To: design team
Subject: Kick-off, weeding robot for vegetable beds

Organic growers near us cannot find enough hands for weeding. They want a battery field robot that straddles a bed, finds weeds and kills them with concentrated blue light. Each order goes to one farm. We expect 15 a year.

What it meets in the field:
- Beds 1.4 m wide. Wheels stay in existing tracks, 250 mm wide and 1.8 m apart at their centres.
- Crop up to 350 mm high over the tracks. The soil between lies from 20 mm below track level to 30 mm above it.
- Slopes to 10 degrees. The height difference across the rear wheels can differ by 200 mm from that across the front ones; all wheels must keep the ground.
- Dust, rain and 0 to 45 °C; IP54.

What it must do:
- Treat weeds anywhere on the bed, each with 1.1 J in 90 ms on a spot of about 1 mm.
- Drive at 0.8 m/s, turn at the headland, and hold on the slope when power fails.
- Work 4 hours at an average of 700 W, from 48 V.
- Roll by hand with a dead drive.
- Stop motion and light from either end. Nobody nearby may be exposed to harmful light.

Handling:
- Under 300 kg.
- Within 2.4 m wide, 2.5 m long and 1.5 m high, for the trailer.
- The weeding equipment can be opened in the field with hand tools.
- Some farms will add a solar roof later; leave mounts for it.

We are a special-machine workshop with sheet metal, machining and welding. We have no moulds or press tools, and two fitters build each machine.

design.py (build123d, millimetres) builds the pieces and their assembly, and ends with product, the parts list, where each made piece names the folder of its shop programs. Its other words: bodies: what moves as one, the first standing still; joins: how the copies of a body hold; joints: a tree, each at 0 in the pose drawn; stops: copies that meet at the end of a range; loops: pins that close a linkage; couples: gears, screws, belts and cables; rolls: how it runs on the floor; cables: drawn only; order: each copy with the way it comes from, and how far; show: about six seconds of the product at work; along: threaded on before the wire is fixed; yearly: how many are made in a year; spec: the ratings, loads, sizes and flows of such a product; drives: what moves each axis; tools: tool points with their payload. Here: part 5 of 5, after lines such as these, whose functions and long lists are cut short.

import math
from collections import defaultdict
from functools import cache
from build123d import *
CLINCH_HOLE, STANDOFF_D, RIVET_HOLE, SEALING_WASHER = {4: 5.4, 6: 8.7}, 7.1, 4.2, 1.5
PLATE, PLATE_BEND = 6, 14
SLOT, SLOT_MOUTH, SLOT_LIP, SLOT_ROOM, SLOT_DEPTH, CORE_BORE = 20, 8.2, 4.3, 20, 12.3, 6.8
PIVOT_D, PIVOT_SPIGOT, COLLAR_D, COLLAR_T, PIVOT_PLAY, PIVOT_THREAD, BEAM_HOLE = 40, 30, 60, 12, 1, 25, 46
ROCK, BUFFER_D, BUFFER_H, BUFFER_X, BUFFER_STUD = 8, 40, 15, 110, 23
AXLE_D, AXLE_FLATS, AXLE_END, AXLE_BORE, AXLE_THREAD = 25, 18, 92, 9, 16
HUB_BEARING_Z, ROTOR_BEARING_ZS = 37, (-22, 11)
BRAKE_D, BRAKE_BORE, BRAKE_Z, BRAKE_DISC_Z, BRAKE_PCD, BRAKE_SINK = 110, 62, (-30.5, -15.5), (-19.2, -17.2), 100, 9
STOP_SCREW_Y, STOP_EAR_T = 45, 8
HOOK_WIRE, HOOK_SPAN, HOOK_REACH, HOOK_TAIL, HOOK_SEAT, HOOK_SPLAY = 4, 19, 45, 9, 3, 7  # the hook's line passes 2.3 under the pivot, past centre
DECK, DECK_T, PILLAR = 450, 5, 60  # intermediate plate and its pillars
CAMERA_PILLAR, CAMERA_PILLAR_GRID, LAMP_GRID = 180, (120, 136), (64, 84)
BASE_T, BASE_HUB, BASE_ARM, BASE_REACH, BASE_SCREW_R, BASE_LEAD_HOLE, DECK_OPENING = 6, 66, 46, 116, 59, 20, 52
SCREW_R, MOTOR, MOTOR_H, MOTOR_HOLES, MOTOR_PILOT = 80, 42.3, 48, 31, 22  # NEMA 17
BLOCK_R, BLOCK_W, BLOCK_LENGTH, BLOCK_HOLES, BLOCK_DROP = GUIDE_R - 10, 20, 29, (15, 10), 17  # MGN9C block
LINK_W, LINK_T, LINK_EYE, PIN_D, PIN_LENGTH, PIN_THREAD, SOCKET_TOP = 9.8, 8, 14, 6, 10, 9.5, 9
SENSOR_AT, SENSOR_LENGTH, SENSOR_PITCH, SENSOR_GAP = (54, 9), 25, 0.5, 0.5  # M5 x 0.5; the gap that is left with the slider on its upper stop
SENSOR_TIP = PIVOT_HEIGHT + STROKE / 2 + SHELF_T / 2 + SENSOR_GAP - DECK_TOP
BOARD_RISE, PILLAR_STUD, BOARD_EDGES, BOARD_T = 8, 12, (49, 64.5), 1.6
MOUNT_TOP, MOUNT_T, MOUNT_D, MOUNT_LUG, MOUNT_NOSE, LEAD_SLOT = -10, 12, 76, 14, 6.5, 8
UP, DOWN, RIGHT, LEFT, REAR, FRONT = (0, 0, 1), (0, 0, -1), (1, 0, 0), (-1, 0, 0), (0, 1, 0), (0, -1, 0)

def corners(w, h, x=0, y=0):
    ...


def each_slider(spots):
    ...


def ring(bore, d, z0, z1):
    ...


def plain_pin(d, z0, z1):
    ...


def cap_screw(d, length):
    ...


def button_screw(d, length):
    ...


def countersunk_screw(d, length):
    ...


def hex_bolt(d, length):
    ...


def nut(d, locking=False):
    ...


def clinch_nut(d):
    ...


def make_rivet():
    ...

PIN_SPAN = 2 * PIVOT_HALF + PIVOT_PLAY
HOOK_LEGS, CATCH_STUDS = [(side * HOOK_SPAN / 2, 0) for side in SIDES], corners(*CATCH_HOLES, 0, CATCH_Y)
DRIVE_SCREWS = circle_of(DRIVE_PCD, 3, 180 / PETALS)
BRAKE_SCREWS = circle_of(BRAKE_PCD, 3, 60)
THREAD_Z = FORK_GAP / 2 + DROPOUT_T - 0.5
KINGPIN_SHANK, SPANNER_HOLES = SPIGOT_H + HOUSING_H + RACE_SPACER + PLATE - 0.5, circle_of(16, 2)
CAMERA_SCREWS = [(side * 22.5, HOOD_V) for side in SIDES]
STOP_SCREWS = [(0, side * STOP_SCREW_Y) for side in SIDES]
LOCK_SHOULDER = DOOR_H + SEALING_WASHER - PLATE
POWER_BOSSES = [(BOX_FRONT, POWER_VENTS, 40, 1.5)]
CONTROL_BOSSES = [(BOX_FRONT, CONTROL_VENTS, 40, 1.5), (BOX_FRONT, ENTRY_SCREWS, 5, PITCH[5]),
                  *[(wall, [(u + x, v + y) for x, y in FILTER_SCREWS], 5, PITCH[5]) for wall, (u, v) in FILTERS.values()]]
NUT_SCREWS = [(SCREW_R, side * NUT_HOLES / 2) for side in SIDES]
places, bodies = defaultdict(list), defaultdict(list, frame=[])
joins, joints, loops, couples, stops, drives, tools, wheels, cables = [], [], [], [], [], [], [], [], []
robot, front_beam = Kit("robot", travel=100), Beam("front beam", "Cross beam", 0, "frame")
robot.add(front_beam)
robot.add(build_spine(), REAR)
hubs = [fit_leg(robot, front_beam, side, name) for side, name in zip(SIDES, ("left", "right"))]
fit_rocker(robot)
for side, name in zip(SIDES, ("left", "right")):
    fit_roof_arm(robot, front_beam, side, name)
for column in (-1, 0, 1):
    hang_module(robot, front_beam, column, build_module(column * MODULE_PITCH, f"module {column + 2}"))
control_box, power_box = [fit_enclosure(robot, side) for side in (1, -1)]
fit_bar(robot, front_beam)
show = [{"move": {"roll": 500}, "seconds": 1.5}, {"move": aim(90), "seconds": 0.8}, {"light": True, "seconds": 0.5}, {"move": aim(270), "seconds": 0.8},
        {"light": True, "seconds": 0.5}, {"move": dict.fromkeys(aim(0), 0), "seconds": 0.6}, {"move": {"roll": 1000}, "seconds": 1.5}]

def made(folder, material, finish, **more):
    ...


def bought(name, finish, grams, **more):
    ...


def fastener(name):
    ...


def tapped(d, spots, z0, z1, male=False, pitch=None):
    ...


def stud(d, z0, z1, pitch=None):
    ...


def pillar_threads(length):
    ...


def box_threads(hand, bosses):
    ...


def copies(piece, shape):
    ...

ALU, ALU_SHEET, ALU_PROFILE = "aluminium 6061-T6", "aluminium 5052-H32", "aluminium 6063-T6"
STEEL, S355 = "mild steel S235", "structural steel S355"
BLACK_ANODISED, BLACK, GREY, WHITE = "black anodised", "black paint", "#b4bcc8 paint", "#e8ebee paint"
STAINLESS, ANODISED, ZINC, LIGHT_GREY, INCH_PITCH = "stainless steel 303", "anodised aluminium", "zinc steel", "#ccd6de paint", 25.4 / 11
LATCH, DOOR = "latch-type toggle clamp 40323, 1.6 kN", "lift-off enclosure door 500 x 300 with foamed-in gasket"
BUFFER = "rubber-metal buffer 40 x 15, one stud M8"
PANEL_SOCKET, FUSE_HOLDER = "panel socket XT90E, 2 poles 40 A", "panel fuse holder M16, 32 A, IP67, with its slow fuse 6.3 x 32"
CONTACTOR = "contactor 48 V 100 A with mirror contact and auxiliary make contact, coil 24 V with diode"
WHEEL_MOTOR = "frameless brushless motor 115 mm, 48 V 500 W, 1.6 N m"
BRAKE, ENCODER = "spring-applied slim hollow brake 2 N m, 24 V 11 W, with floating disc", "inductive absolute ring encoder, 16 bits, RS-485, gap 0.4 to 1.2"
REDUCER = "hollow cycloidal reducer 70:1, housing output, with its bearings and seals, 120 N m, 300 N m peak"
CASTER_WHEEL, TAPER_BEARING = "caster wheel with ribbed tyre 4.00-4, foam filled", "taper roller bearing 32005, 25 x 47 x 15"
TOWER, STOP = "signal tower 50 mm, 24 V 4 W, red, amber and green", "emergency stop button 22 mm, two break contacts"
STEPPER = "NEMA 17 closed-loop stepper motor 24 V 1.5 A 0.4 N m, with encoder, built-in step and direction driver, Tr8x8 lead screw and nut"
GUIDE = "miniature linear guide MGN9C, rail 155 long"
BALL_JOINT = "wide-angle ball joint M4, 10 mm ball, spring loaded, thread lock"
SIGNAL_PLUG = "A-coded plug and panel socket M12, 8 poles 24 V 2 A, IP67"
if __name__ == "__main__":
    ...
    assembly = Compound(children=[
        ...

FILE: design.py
        *copies("Screw M6x40", cap_screw(6, 40)),  # Screw M6x40
        *copies("Screw M8x16", cap_screw(8, 16)),  # Screw M8x16
        *copies("Screw M8x20", cap_screw(8, 20)),  # Screw M8x20
        *copies("Screw M8x25", cap_screw(8, 25)),  # Screw M8x25
        *copies("Countersunk screw M4x10", countersunk_screw(4, 10)),  # Countersunk screw M4x10
        *copies("Button screw M4x8", button_screw(4, 8)),  # Button screw M4x8
        *copies("Button screw M4x30", button_screw(4, 30)),  # Button screw M4x30
        *copies("Button screw M5x8", button_screw(5, 8)),  # Button screw M5x8
        *copies("Button screw M5x12", button_screw(5, 12)),  # Button screw M5x12
        *copies("Button screw M5x16", button_screw(5, 16)),  # Button screw M5x16
        *copies("Button screw M6x16", button_screw(6, 16)),  # Button screw M6x16
        *copies("Button screw M8x10", button_screw(8, 10)),  # Button screw M8x10
        *copies("Button screw M8x16", button_screw(8, 16)),  # Button screw M8x16
        *copies("Button screw M8x30", button_screw(8, 30)),  # Button screw M8x30
        *copies("Button screw M8x50", button_screw(8, 50)),  # Button screw M8x50
        *copies("Bolt M10x20, thread lock", hex_bolt(10, 20)),  # Bolt M10x20, thread lock
        *copies("Bolt M10x110", hex_bolt(10, 110)),  # Bolt M10x110
        *copies("Nut M4", nut(4)),  # Nut M4
        *copies("Nut M10", nut(10)),  # Nut M10
        *copies("Lock nut M8", nut(8, locking=True)),  # Lock nut M8
        *copies("Lock nut M16", nut(16, locking=True)),  # Lock nut M16
        *copies("Washer M16", ring(17, 30, 0, 3)),  # Washer M16
        *copies("Clinch nut M4", clinch_nut(4)),  # Clinch nut M4
        *copies("Clinch nut M6", clinch_nut(6)),  # Clinch nut M6
        *copies("Clinch stud M4x10", plain_pin(4, 0, 10)),  # Clinch stud M4x10
        *copies("Standoff M4x4", ring(4, STANDOFF_D, 0, 4)),  # Standoff M4x4
        *copies("Standoff M4x10", ring(4, STANDOFF_D, 0, 10)),  # Standoff M4x10
        *copies("Rivet 4x4", make_rivet()),  # Rivet 4x4
    ])

product = {
    "name": "Light weeding field robot",
    "yearly": 15,
    "pieces": {
        "Cross beam": made("cross_beam", ALU_PROFILE, ANODISED),
        "Rear beam": made("rear_beam", ALU_PROFILE, ANODISED),
        "End cap": bought("end cap for 80 x 80 profile", "black plastic", 35, material="PA6-GF30"),
        "Slot nut": bought("slot nut M8 for 8 mm slot", ZINC, 14, threads=tapped(8, [(0, 0)], 3 - SLOT_LIP, -SLOT_LIP - 6)),
        "Spine": made("spine", STEEL, GREY),
        "Outrigger": made("outrigger", STEEL, GREY),
        "Tube cap": bought("ribbed plug for 35 x 35 tube", "black plastic", 6, material="LDPE"),
        "Rear post": made("rear_post", STEEL, GREY),
        "Front post": made("front_post", STEEL, GREY),
        "Post foot": made("post_foot", STEEL, GREY),
        "Post head": made("post_head", STEEL, GREY),
        "Foot plate": made("foot_plate", S355, GREY),
        "Roof arm": made("roof_arm", STEEL, GREY),
        "Roof saddle": made("roof_saddle", STEEL, GREY),
        "Caster post": made("caster_post", S355, GREY),
        "Stud plate": made("stud_plate", STEEL, GREY),
        "Spine flange": made("spine_flange", S355, GREY),
        "Pivot bracket": made("pivot_bracket", S355, GREY),
        "Rocker plate": made("rocker_plate", S355, GREY),
        "Pivot pin": made("pivot_pin", S355, GREY, threads=stud(16, -PIN_SPAN, -PIN_SPAN - PIVOT_THREAD)),
        "Rocker bush": bought("wrapped bronze flange bush 40 x 44 x 16, with grease pockets", "bronze", 46, material="phosphor bronze"),
        "Rocker buffer": bought(BUFFER, "black rubber", 20, material="rubber NR"),
        "Buffer core": bought(BUFFER, ZINC, 28, threads=stud(8, 0, BUFFER_STUD)),
        "Large washer M16": bought("washer DIN 9021 M16", "stainless steel", 41),
        "Blade sleeve": bought("steel spacer 8.4 x 12 x 17", ZINC, 8),
        "Sealing washer M8": bought("bonded sealing washer M8, stainless with EPDM lip", "stainless steel", 1.5),
        "Crush sleeve": bought("steel spacer 8.4 x 12 x 33", ZINC, 15),
        "Hood spacer": bought("aluminium spacer 4.3 x 8 x 28", "aluminium", 2.5),
        "Lead grommet": bought("push-in strain relief grommet 4 x 20, slit", "black rubber", 3, material="rubber EPDM"),
        "Eye grommet": bought("push-in strain relief grommet 4 x 12, slit", "black rubber", 0.7, material="rubber EPDM"),
        "Deck grommet": bought("push-in grommet 24 x 30", "black rubber", 2.5, material="rubber EPDM"),
        "Coax grommet": bought("push-in grommet 4 x 10, slit", "black rubber", 0.4, material="rubber EPDM"),
        "Latch base": bought(LATCH, ZINC, 22),
        "Latch lever": bought(LATCH, ZINC, 33),
        "Latch hook": bought("U bolt M4, 19 x 56, with two setting nuts, for a 40323 latch", ZINC, 13, threads=tapped(HOOK_WIRE, HOOK_LEGS, 0, -HOOK_TAIL, True)),
        "Latch catch": bought("latch plate for a 40323 latch", ZINC, 14),
        "Latch grip": bought(LATCH, "#d0262c plastic", 3),
        "Leg face plate": made("leg_face_plate", STEEL, BLACK),
        "Leg plate": made("leg_plate", S355, BLACK),
        "Leg cap": made("leg_cap", STEEL, BLACK),
        "Leg shelf": made("leg_shelf", S355, BLACK),
        "Leg gusset": made("leg_gusset", S355, BLACK),
        "Wheel plug": bought("keyed hub motor plug and socket in their holder, 3 x 30 A and 6 signals, IP67", "black plastic", 45),
        "Fork blade": made("fork_blade", S355, BLACK),
        "Dropout": made("dropout", S355, BLACK),

        "Drive axle": made("drive_axle", "steel C45", ZINC, threads=stud(16, THREAD_Z, AXLE_END) + stud(16, -THREAD_Z, -AXLE_END)),
        "Motor can": made("motor_can", ALU, "aluminium"),
        "Rotor sleeve": made("rotor_sleeve", "steel C45", "steel"),
        "Rotor spacer": made("rotor_spacer", STAINLESS, "stainless steel"),
        "Rotor shim": made("rotor_shim", STAINLESS, "stainless steel"),
        "Seal sleeve": made("seal_sleeve", STAINLESS, "stainless steel"),
        "Hub shell": made("hub_shell", ALU, BLACK_ANODISED),
        "Hub cover": made("hub_cover", ALU, BLACK),
        "Drive cover": made("drive_cover", ALU, BLACK),
        "Can key": bought("parallel key DIN 6885 A 8 x 7 x 12", "steel", 4.5),
        "Wheel stator": bought(WHEEL_MOTOR, "copper", 620),
        "Wheel rotor": bought(WHEEL_MOTOR, "steel", 330),
        "Brake field": bought(BRAKE, "blackened steel", 560, threads=tapped(4, BRAKE_SCREWS, BRAKE_Z[0], BRAKE_Z[0] + 7)),
        "Brake disc": bought(BRAKE, "steel", 35),
        "Encoder reader": bought(ENCODER, "green plastic", 28),
        "Encoder ring": bought(ENCODER, "steel", 18),
        "Reducer carrier": bought(REDUCER, "steel", 1900),
        "Reducer input": bought(REDUCER, "steel", 62),
        "Reducer ring": bought(REDUCER, "blackened steel", 1600, threads=tapped(8, DRIVE_SCREWS, HUB_BEARING_Z, HUB_BEARING_Z - 17)),
        "Lip seal": bought("shaft seal 32 x 47 x 6", "black rubber", 7, material="rubber NBR"),
        "Cover O-ring": {"bought": "ORING 176x1.5"},
        "Drive tyre": bought("tractor tyre 4.00-8, foam filled", "#4a443e rubber", 5200, material="rubber NR"),
        "Swivel plate": made("swivel_plate", STEEL, ZINC),
        "Swivel housing": made("swivel_housing", ALU, ANODISED),
        "Swivel cap": bought("push-on rubber dust cap 58", "black rubber", 9, material="rubber NBR"),
        "Kingpin": made("kingpin", "steel C45", ZINC, threads=stud(16, -KINGPIN_SHANK, -KINGPIN_SHANK - 25)),
        "Race spacer": made("race_spacer", STAINLESS, "stainless steel"),
        "Fork crown": made("fork_crown", S355, ZINC),
        "Fork leg": made("fork_leg", S355, ZINC),
        "Caster axle": made("caster_axle", "steel C45", ZINC),
        "Caster spacer": made("caster_spacer", ALU, ANODISED),
        "Caster rim": bought(CASTER_WHEEL, "#b9c4d6 plastic", 650),
        "Caster tyre": bought(CASTER_WHEEL, "#4a443e rubber", 2300, material="rubber NR"),
        "Bearing 6004 inner ring": {"bought": "BEARING 6004"},
        "Bearing 6004 outer ring": {"bought": "BEARING 6004"},
        "Bearing 6205 inner ring": {"bought": "BEARING 6205"},
        "Bearing 6205 outer ring": {"bought": "BEARING 6205"},
        "Bearing 6805 inner ring": {"bought": "BEARING 6805"},
        "Bearing 6805 outer ring": {"bought": "BEARING 6805"},
        "Bearing 32005 inner ring": bought(TAPER_BEARING, "steel", 35),
        "Bearing 32005 outer ring": bought(TAPER_BEARING, "steel", 80),
        "Sensor bar": made("sensor_bar", ALU_SHEET, GREY),
        "Bar end": made("bar_end", ALU_SHEET, GREY),
        "Camera hood": made("camera_hood", ALU_SHEET, GREY),
        "Hood cheek": made("hood_cheek", ALU_SHEET, GREY),
        "Camera pane": bought("glass pane 104 x 39 x 2, coated against reflection", "clear", 20, material="glass"),
        "Camera shroud": made("camera_shroud", "PA12", "black plastic"),
        "Camera gasket": made("camera_gasket", "foam", "black rubber"),
        "Camera boot": bought("push-in sealing boot 4 x 16 that stretches over a USB-C plug, IP65", "black rubber", 2, material="rubber EPDM"),
        "Sealing washer M3": bought("bonded sealing washer M3, stainless with EPDM lip", "stainless steel", 0.2),
        "Stereo camera": bought("stereo depth camera 90 x 25 x 25, USB 3, 5 V 2 W", "dark grey paint", 75, threads=tapped(3, [(x, 0) for x, _ in CAMERA_SCREWS], 0, 6)),
        "Satellite antenna": bought("RTK survey antenna 150 mm, 5/8-11 thread", "white plastic", 400, threads=tapped(16, [(0, 0)], 0, 20, pitch=INCH_PITCH)),
        "Antenna bolt": bought("hexagon bolt 5/8-11 x 3/4", "stainless steel", 65, threads=stud(16, 0, -18, INCH_PITCH)),
        "Puck antenna": bought("puck antenna 95 mm, mobile network and Wi-Fi", "#26262c plastic", 160, threads=stud(16, 0, -12, 1.5)),
        "Beacon": bought("LED work beacon 24 V 3 W", "white plastic", 60, threads=stud(16, 0, -12, 1.5)),
        "Main switch": bought("rotary main switch 24 V 6 A", "#d0262c plastic", 50, threads=stud(16, 0, -12, 1.5)),
        "Tower base": bought(TOWER, "black plastic", 110, threads=stud(16, 0, -12, 1.5)),
        "Green lamp": bought(TOWER, "#14a05a plastic", 45),
        "Amber lamp": bought(TOWER, "#f08c1e plastic", 45),
        "Red lamp": bought(TOWER, "#d81e28 plastic", 45),
        "Tower cap": bought(TOWER, "black plastic", 18),
        "Stop button": bought(STOP, "#f0d21e plastic", 35, threads=stud(22, 0, -12, 1.5)),
        "Stop knob": bought(STOP, "#d0262c plastic", 15),
        "Stop box": bought("screw-on contact box for a 22 mm button, with cable seal, IP65", "#f0d21e plastic", 55,
                           threads=tapped(22, [(0, 0)], 0, 6, pitch=1.5) + tapped(4, STOP_SCREWS, 0, STOP_EAR_T)),
        "Panel nut M12": bought("panel nut M12 x 1.5", "black plastic", 1, threads=tapped(12, [(0, 0)], 0, 5, pitch=1.5)),
        "Panel nut M16": bought("panel nut M16 x 1.5", "black plastic", 1.5, threads=tapped(16, [(0, 0)], 0, 5, pitch=1.5)),
        "Panel nut M22": bought("panel nut M22 x 1.5", "black plastic", 2, threads=tapped(22, [(0, 0)], 0, 5, pitch=1.5)),
        "Power enclosure": bought("steel wall enclosure 500 x 300 x 200, IP66, cut for sockets", LIGHT_GREY, 5200, threads=box_threads(-1, POWER_BOSSES)),
        "Control enclosure": bought("steel wall enclosure 500 x 300 x 200, IP66, cut for a cable entry and filters", LIGHT_GREY, 5200, threads=box_threads(1, CONTROL_BOSSES)),
        "Enclosure door": bought(DOOR, LIGHT_GREY, 2000),
        "Door gasket": bought(DOOR, "black rubber", 60, material="foam"),
        "Lock keeper": made("lock_keeper", STEEL, ZINC),
        "Lock seal": bought("EPDM washer 8 x 16 x 1.8", "black rubber", 0.3, material="rubber EPDM"),
        "Door lock": bought("door lock screw, shoulder 8, M6", "black plastic", 14, threads=stud(6, -LOCK_SHOULDER, -LOCK_SHOULDER - PLATE)),
        "Filter vent": bought("filter vent M40 x 1.5, IP55", LIGHT_GREY, 40, threads=stud(40, 0, -8, 1.5)),
        "Cable entry": bought("cable entry plate with 27 sealing holes, IP66", "black plastic", 80),
        "Socket plate": made("socket_plate", STEEL, LIGHT_GREY),
        "Panel gasket": made("panel_gasket", "foam", "black rubber"),
        "Panel socket": bought(PANEL_SOCKET, "#e6c83c plastic", 4),
        "Socket contact": bought(PANEL_SOCKET, "brass", 2),
        "Outlet plug": bought("plug XT90 with its boot, 2 poles 40 A", "#e6c83c plastic", 9),
        "Fuse holder": bought(FUSE_HOLDER, "black plastic", 16, threads=stud(16, 0, -12, 1.5)),
        "Holder pin": bought(FUSE_HOLDER, "brass", 0.3),
        "Plus bar": made("plus_bar", "copper", "tin"),
        "Minus bar": made("minus_bar", "copper", "tin"),
        "Feed plug": bought("keyed plug and panel socket M16, 3 poles 48 V 12 A, IP67", "black plastic", 24, threads=stud(16, 0, -12, 1.5)),
        "Loop plug": bought(SIGNAL_PLUG, "black plastic", 9, threads=stud(12, 0, -12, 1.5)),
        "Battery isolator": bought("lockable battery isolator switch 58 V 150 A, IP67", "#d0262c plastic", 170, threads=stud(22, 0, -12, 1.5)),
        "Charger socket": bought("keyed charging socket M22 with its cap, 58 V 25 A, IP67", "black plastic", 32, threads=stud(22, 0, -12, 1.5)),
        "Key switch": bought("key switch 22 mm, two contacts 24 V, key comes out only when off, IP65", "black plastic", 40, threads=stud(22, 0, -12, 1.5)),
        "Laser key": bought("key switch 22 mm, off, on and sprung start, three contacts 24 V, key comes out only when off, IP65", "black plastic", 45, threads=stud(22, 0, -12, 1.5)),
        "Reset button": bought("push button 22 mm, 24 V, IP65", "#2f6fd0 plastic", 22, threads=stud(22, 0, -12, 1.5)),
        "Filter fan": bought("filter fan for a 92 cut-out, 24 V 3 W, 25 m3/h, IP54", LIGHT_GREY, 190),
        "Outlet filter": bought("outlet filter for a 92 cut-out, IP54", LIGHT_GREY, 70),
        "Power tray": made("power_tray", ALU_SHEET, "aluminium"),
        "Control tray": made("control_tray", ALU_SHEET, "aluminium"),
        "Battery strap": made("battery_strap", ALU_SHEET, "aluminium"),
        "Battery pad": bought("self-adhesive EPDM sponge tape 30 x 3", "black rubber", 3, material="foam"),
        "Battery": bought("LiFePO4 battery 48 V 30 Ah with protection, thermistor and grips", "#2a4a8c plastic", 11500),
        "Main fuse": bought("fuse block 58 V with return bar: main 80 A, rover 10 A, charger 25 A", "black plastic", 140),
        "Contactor": bought(CONTACTOR, "black plastic", 420),
        "Second contactor": bought(CONTACTOR, "black plastic", 420),
        "Precharge unit": bought("precharge unit 48 V: resistor 47 ohm 50 W, and a relay that closes at 90 %", "aluminium", 95),
        "Wheel controller": bought("brushless motor controller, 2 channels 48 V 30 A, two-channel safe torque off, separate 24 V inputs for its logic and its brake outputs, CAN", "black paint", 650),
        "Safety relay": bought("safety relay 24 V, 2 channels, 7 safety contacts 6 A, with contactor feedback and manual reset", "#f0d21e plastic", 220),
        "Network switch": bought("router with 5 port Ethernet switch 12 V 8 W", "dark grey paint", 280),
        "Rover converter": bought("DC converter 48 V to 24 V 5 A and 12 V 10 A", "aluminium", 380),
        "Rover computer": bought("fanless computer 12 V 40 W", "black paint", 1300),
        "Satellite receiver": bought("dual RTK receiver 12 V 3 W", "#3c5a78 paint", 170),
        "Inertial unit": bought("inertial unit 12 V 1 W", "#e07820 paint", 60),
        "Tilt switch": bought("safety tilt switch 24 V, two contacts that open beyond 15 degrees", "#e07820 paint", 70),
        "Laser relay": bought("safety relay 24 V, 2 channels, 2 safety contacts 6 A, with feedback loop and manual start", "#f0d21e plastic", 190),
        "Watchdog relay": bought("watchdog relay 24 V, two contacts that open 0.1 s after its pulses stop", "dark grey paint", 40),
        "Interlock terminals": bought("spring terminal block 24 V 6 A, 12 ways of 4 clamps", "dark grey paint", 70),
        "Hanger rail": made("hanger_rail", ALU, ANODISED),
        "Hanger strap": made("hanger_strap", STEEL, BLACK),
        "Hanger spacer": bought("aluminium spacer 6.4 x 16 x 15", "aluminium", 7),
        "Module wall": made("module_wall", ALU_SHEET, WHITE),
        "Seam strip": made("seam_strip", ALU_SHEET, "aluminium"),
        "Inner cooler": made("inner_cooler", ALU_PROFILE, "aluminium"),
        "Outer cooler": made("outer_cooler", ALU_PROFILE, ANODISED),
        "Fan bracket": made("fan_bracket", ALU_SHEET, "aluminium"),
        "Camera plate": made("camera_plate", ALU_SHEET, BLACK_ANODISED),
        "Bottom frame": made("bottom_frame", ALU_SHEET, "aluminium"),
        "Top frame": made("top_frame", ALU_SHEET, "aluminium"),
        "Window clamp": made("window_clamp", ALU_SHEET, "aluminium"),
        "Window gasket": made("window_gasket", "foam", "black rubber"),
        "Lid gasket": made("lid_gasket", "foam", "black rubber"),
        "Module lid": made("module_lid", ALU_SHEET, "#c4c9d0 paint"),
        "Window": bought("toughened low-iron glass 450 x 450 x 4, coated for 450 nm", "clear", 2025, material="glass"),
        "Lid handle": made("lid_handle", ALU_SHEET, ANODISED),
        "Intermediate plate": made("intermediate_plate", ALU, "aluminium"),
        "Deck pillar": bought("hexagon standoff M5 x 60, female", "aluminium", 12, threads=pillar_threads(PILLAR)),
        "Camera pillar": bought("hexagon standoff M5 x 180, female", "aluminium", 40, threads=pillar_threads(CAMERA_PILLAR)),
        "Network plug": bought("X-coded Ethernet plug and panel socket M12, IP67", "black plastic", 9, threads=stud(12, 0, -12, 1.5)),
        "Fan plug": bought("A-coded plug and panel socket M12, 2 poles 24 V 2 A, IP67", "black plastic", 9, threads=stud(12, 0, -12, 1.5)),
        "Interlock plug": bought(SIGNAL_PLUG, "black plastic", 9, threads=stud(12, 0, -12, 1.5)),
        "Breather": bought("membrane breather M12 x 1.5", "black plastic", 5, threads=stud(12, 0, -8, 1.5)),
        "Power plug": bought("angled plug and panel socket M16, 2 poles 48 V 20 A", "white plastic", 25, threads=stud(16, 0, -12, 1.5)),
        "Illuminator": bought("LED illuminator 24 V 5 W, on a hollow M12 stud", "white plastic", 30, threads=stud(12, 0, -12, 1.5)),
        "Cooler fan": bought("fan 120 mm with finger guard, 24 V 5 W, 130 m3/h, IP68", "black plastic", 210),
        "Module computer": bought("vision computer 24 V 25 W with Ethernet, USB 3 and RS-485", "black paint", 380),
        "Module converter": bought("DC converter 48 V to 24 V 25 A with bus terminals and a 24 V enable input, 5 mA while off", "aluminium", 300),
        "Fuse block": bought("fuse block 24 V with bus terminals: 5 x 5 A, 4 x 3 A armed, 1 x 2 A", "black plastic", 70),
        "Emitter relay": bought("safety relay 24 V 10 A, force-guided: two contacts in series, a lamp contact and a mirror contact; coil with diode", "#f0d21e plastic", 55),
        "Lid switch": bought("coded magnetic safety switch 24 V, two contacts, range 12 mm", "#d0262c plastic", 22),
        "Lid magnet": bought("coded magnet for a safety switch", "#d0262c plastic", 14),
        "Head base": made("head_base", ALU, BLACK_ANODISED, threads=tapped(5, each_slider([SENSOR_AT]), 0, BASE_T, pitch=SENSOR_PITCH)),
        "Rail post": made("rail_post", ALU, BLACK_ANODISED),
        "Carriage": made("carriage", ALU, BLACK_ANODISED),
        "Link": made("link", ALU, BLACK_ANODISED),
        "Link bush": bought("wrapped flange bush 6 x 8 x 4, steel with a PTFE lining", "steel", 1.2),
        "Wave washer": bought("curved spring washer 6.4 x 12 x 0.2, 1.6 high, stainless spring steel 1.4568", "stainless steel", 0.13, flexible=True),
        "Diode mount": made("diode_mount", ALU, BLACK_ANODISED),
        "Heat sink": made("heat_sink", ALU_PROFILE, BLACK_ANODISED),
        "Tilt stop": made("tilt_stop", ALU, BLACK_ANODISED),
        "Head fan": bought("fan 40 mm, 24 V 1 W, 12 m3/h", "black plastic", 14),
        "Lens barrel": made("lens_barrel", ALU, BLACK_ANODISED),
        "Emitter board": made("emitter_board", "FR4", "white paint"),
        "Driver board": made("driver_board", "FR4", "green paint"),
        "Focusing lens": bought("plano-convex lens 50 mm, f 500, coated for 450 nm", "clear", 17, material="glass"),
        "Laser diode": bought("laser diode TO-56, 450 nm 1.5 W, 4.6 V 1.1 A, stripe 15 um, case to 85 C", "brass", 0.3),
        "Collimator": bought("aspheric collimator lens f 8, NA 0.35, coated for 450 nm, in a cell 7 x 6", "clear", 0.7, material="glass"),
        "Lens O-ring": {"bought": "ORING 42x4"},
        "Slider motor": bought(STEPPER, "black paint", 290, threads=tapped(3, corners(MOTOR_HOLES, MOTOR_HOLES), 0, 5)),
        "Lead screw": bought(STEPPER, "stainless steel", 75),
        "Lead nut": bought(STEPPER, "brass", 12, threads=tapped(3, [(x - SCREW_R, y) for x, y in NUT_SCREWS], 0, 3.5)),
        "Guide rail": bought(GUIDE, "steel", 58),
        "Guide block": bought(GUIDE, "steel", 16, threads=tapped(3, corners(*BLOCK_HOLES), 10, 7)),
        "Stop screw": bought("pan head screw DIN 921 M3 x 12", "stainless steel", 1.2, threads=stud(3, 0, -12)),
        "Home sensor": bought("inductive home switch M5 x 0.5, 25 long, 24 V, NPN, range 1.5 mm on all metals, with lock nut", "stainless steel", 3,
                              threads=stud(5, SENSOR_TIP, BASE_T, SENSOR_PITCH)),
        "Pivot screw": bought("shoulder screw ISO 7379 6 x 10, M5, thread lock", "steel", 6, threads=stud(5, -PIN_LENGTH, -PIN_LENGTH - PIN_THREAD)),
        "Ball stud": bought(BALL_JOINT, "steel", 6, threads=stud(4, MOUNT_TOP, MOUNT_TOP - 5.5)),
        "Ball socket": bought(BALL_JOINT, "steel", 5, threads=stud(4, SOCKET_TOP, SOCKET_TOP + 8)),
        "Board pillar": bought("hexagon standoff M4 x 8, male and female", "stainless steel", 3, threads=stud(4, 0, -PILLAR_STUD) + tapped(4, [(0, 0)], BOARD_RISE, 1)),
        "Screw M3x8": fastener("ISO4762 M3x8"),
        "Screw M3x10": fastener("ISO4762 M3x10"),
        "Screw M3x16": fastener("ISO4762 M3x16"),
        "Screw M3x60": fastener("ISO4762 M3x60"),
        "Screw M4x8": fastener("ISO4762 M4x8"),
        "Screw M4x12": fastener("ISO4762 M4x12"),
        "Screw M4x14": fastener("ISO4762 M4x14"),
        "Screw M4x35": fastener("ISO4762 M4x35"),
        "Screw M4x60": fastener("ISO4762 M4x60"),
        "Screw M5x16": fastener("ISO4762 M5x16"),
        "Screw M6x12": fastener("ISO4762 M6x12"),
        "Screw M6x16": fastener("ISO4762 M6x16"),
        "Screw M6x40": fastener("ISO4762 M6x40"),
        "Screw M8x16": fastener("ISO4762 M8x16"),
        "Screw M8x20": fastener("ISO4762 M8x20"),
        "Screw M8x25": fastener("ISO4762 M8x25"),
        "Countersunk screw M4x10": fastener("ISO10642 M4x10"),
        "Button screw M4x8": fastener("ISO7380 M4x8"),
        "Button screw M4x30": fastener("ISO7380 M4x30"),
        "Button screw M5x8": fastener("ISO7380 M5x8"),
        "Button screw M5x12": fastener("ISO7380 M5x12"),
        "Button screw M5x16": fastener("ISO7380 M5x16"),
        "Button screw M6x16": fastener("ISO7380 M6x16"),
        "Button screw M8x10": fastener("ISO7380 M8x10"),
        "Button screw M8x16": fastener("ISO7380 M8x16"),
        "Button screw M8x30": fastener("ISO7380 M8x30"),
        "Button screw M8x50": fastener("ISO7380 M8x50"),
        "Bolt M10x20, thread lock": fastener("ISO4017 M10x20"),
        "Bolt M10x110": fastener("ISO4017 M10x110"),
        "Nut M4": fastener("ISO4032 M4"),
        "Nut M10": fastener("ISO4032 M10"),
        "Lock nut M8": fastener("ISO7040 M8"),
        "Lock nut M16": fastener("ISO7040 M16"),
        "Washer M16": fastener("ISO7089 M16"),
        "Clinch nut M4": {"bought": "CLINCH M4"},
        "Clinch nut M6": {"bought": "CLINCH M6"},
        "Clinch stud M4x10": {"bought": "STUD M4x10"},
        "Standoff M4x4": {"bought": "STANDOFF M4x4"},
        "Standoff M4x10": {"bought": "STANDOFF M4x10"},
        "Rivet 4x4": {"bought": "RIVET 4x4"},
    },
    "bodies": dict(bodies), "joins": joins, "joints": joints, "loops": loops, "couples": couples, "stops": stops,
    "drives": drives, "tools": tools, "cables": cables, "order": robot.steps,
    "rolls": {"along": FRONT, "wheels": wheels},
    "show": show,
    "spec": {"grams": 230000, "volts": 48, "watts": 700, "run_hours": 4, "ip": 54, "use": "outdoor", "celsius": [0, 45]},
}
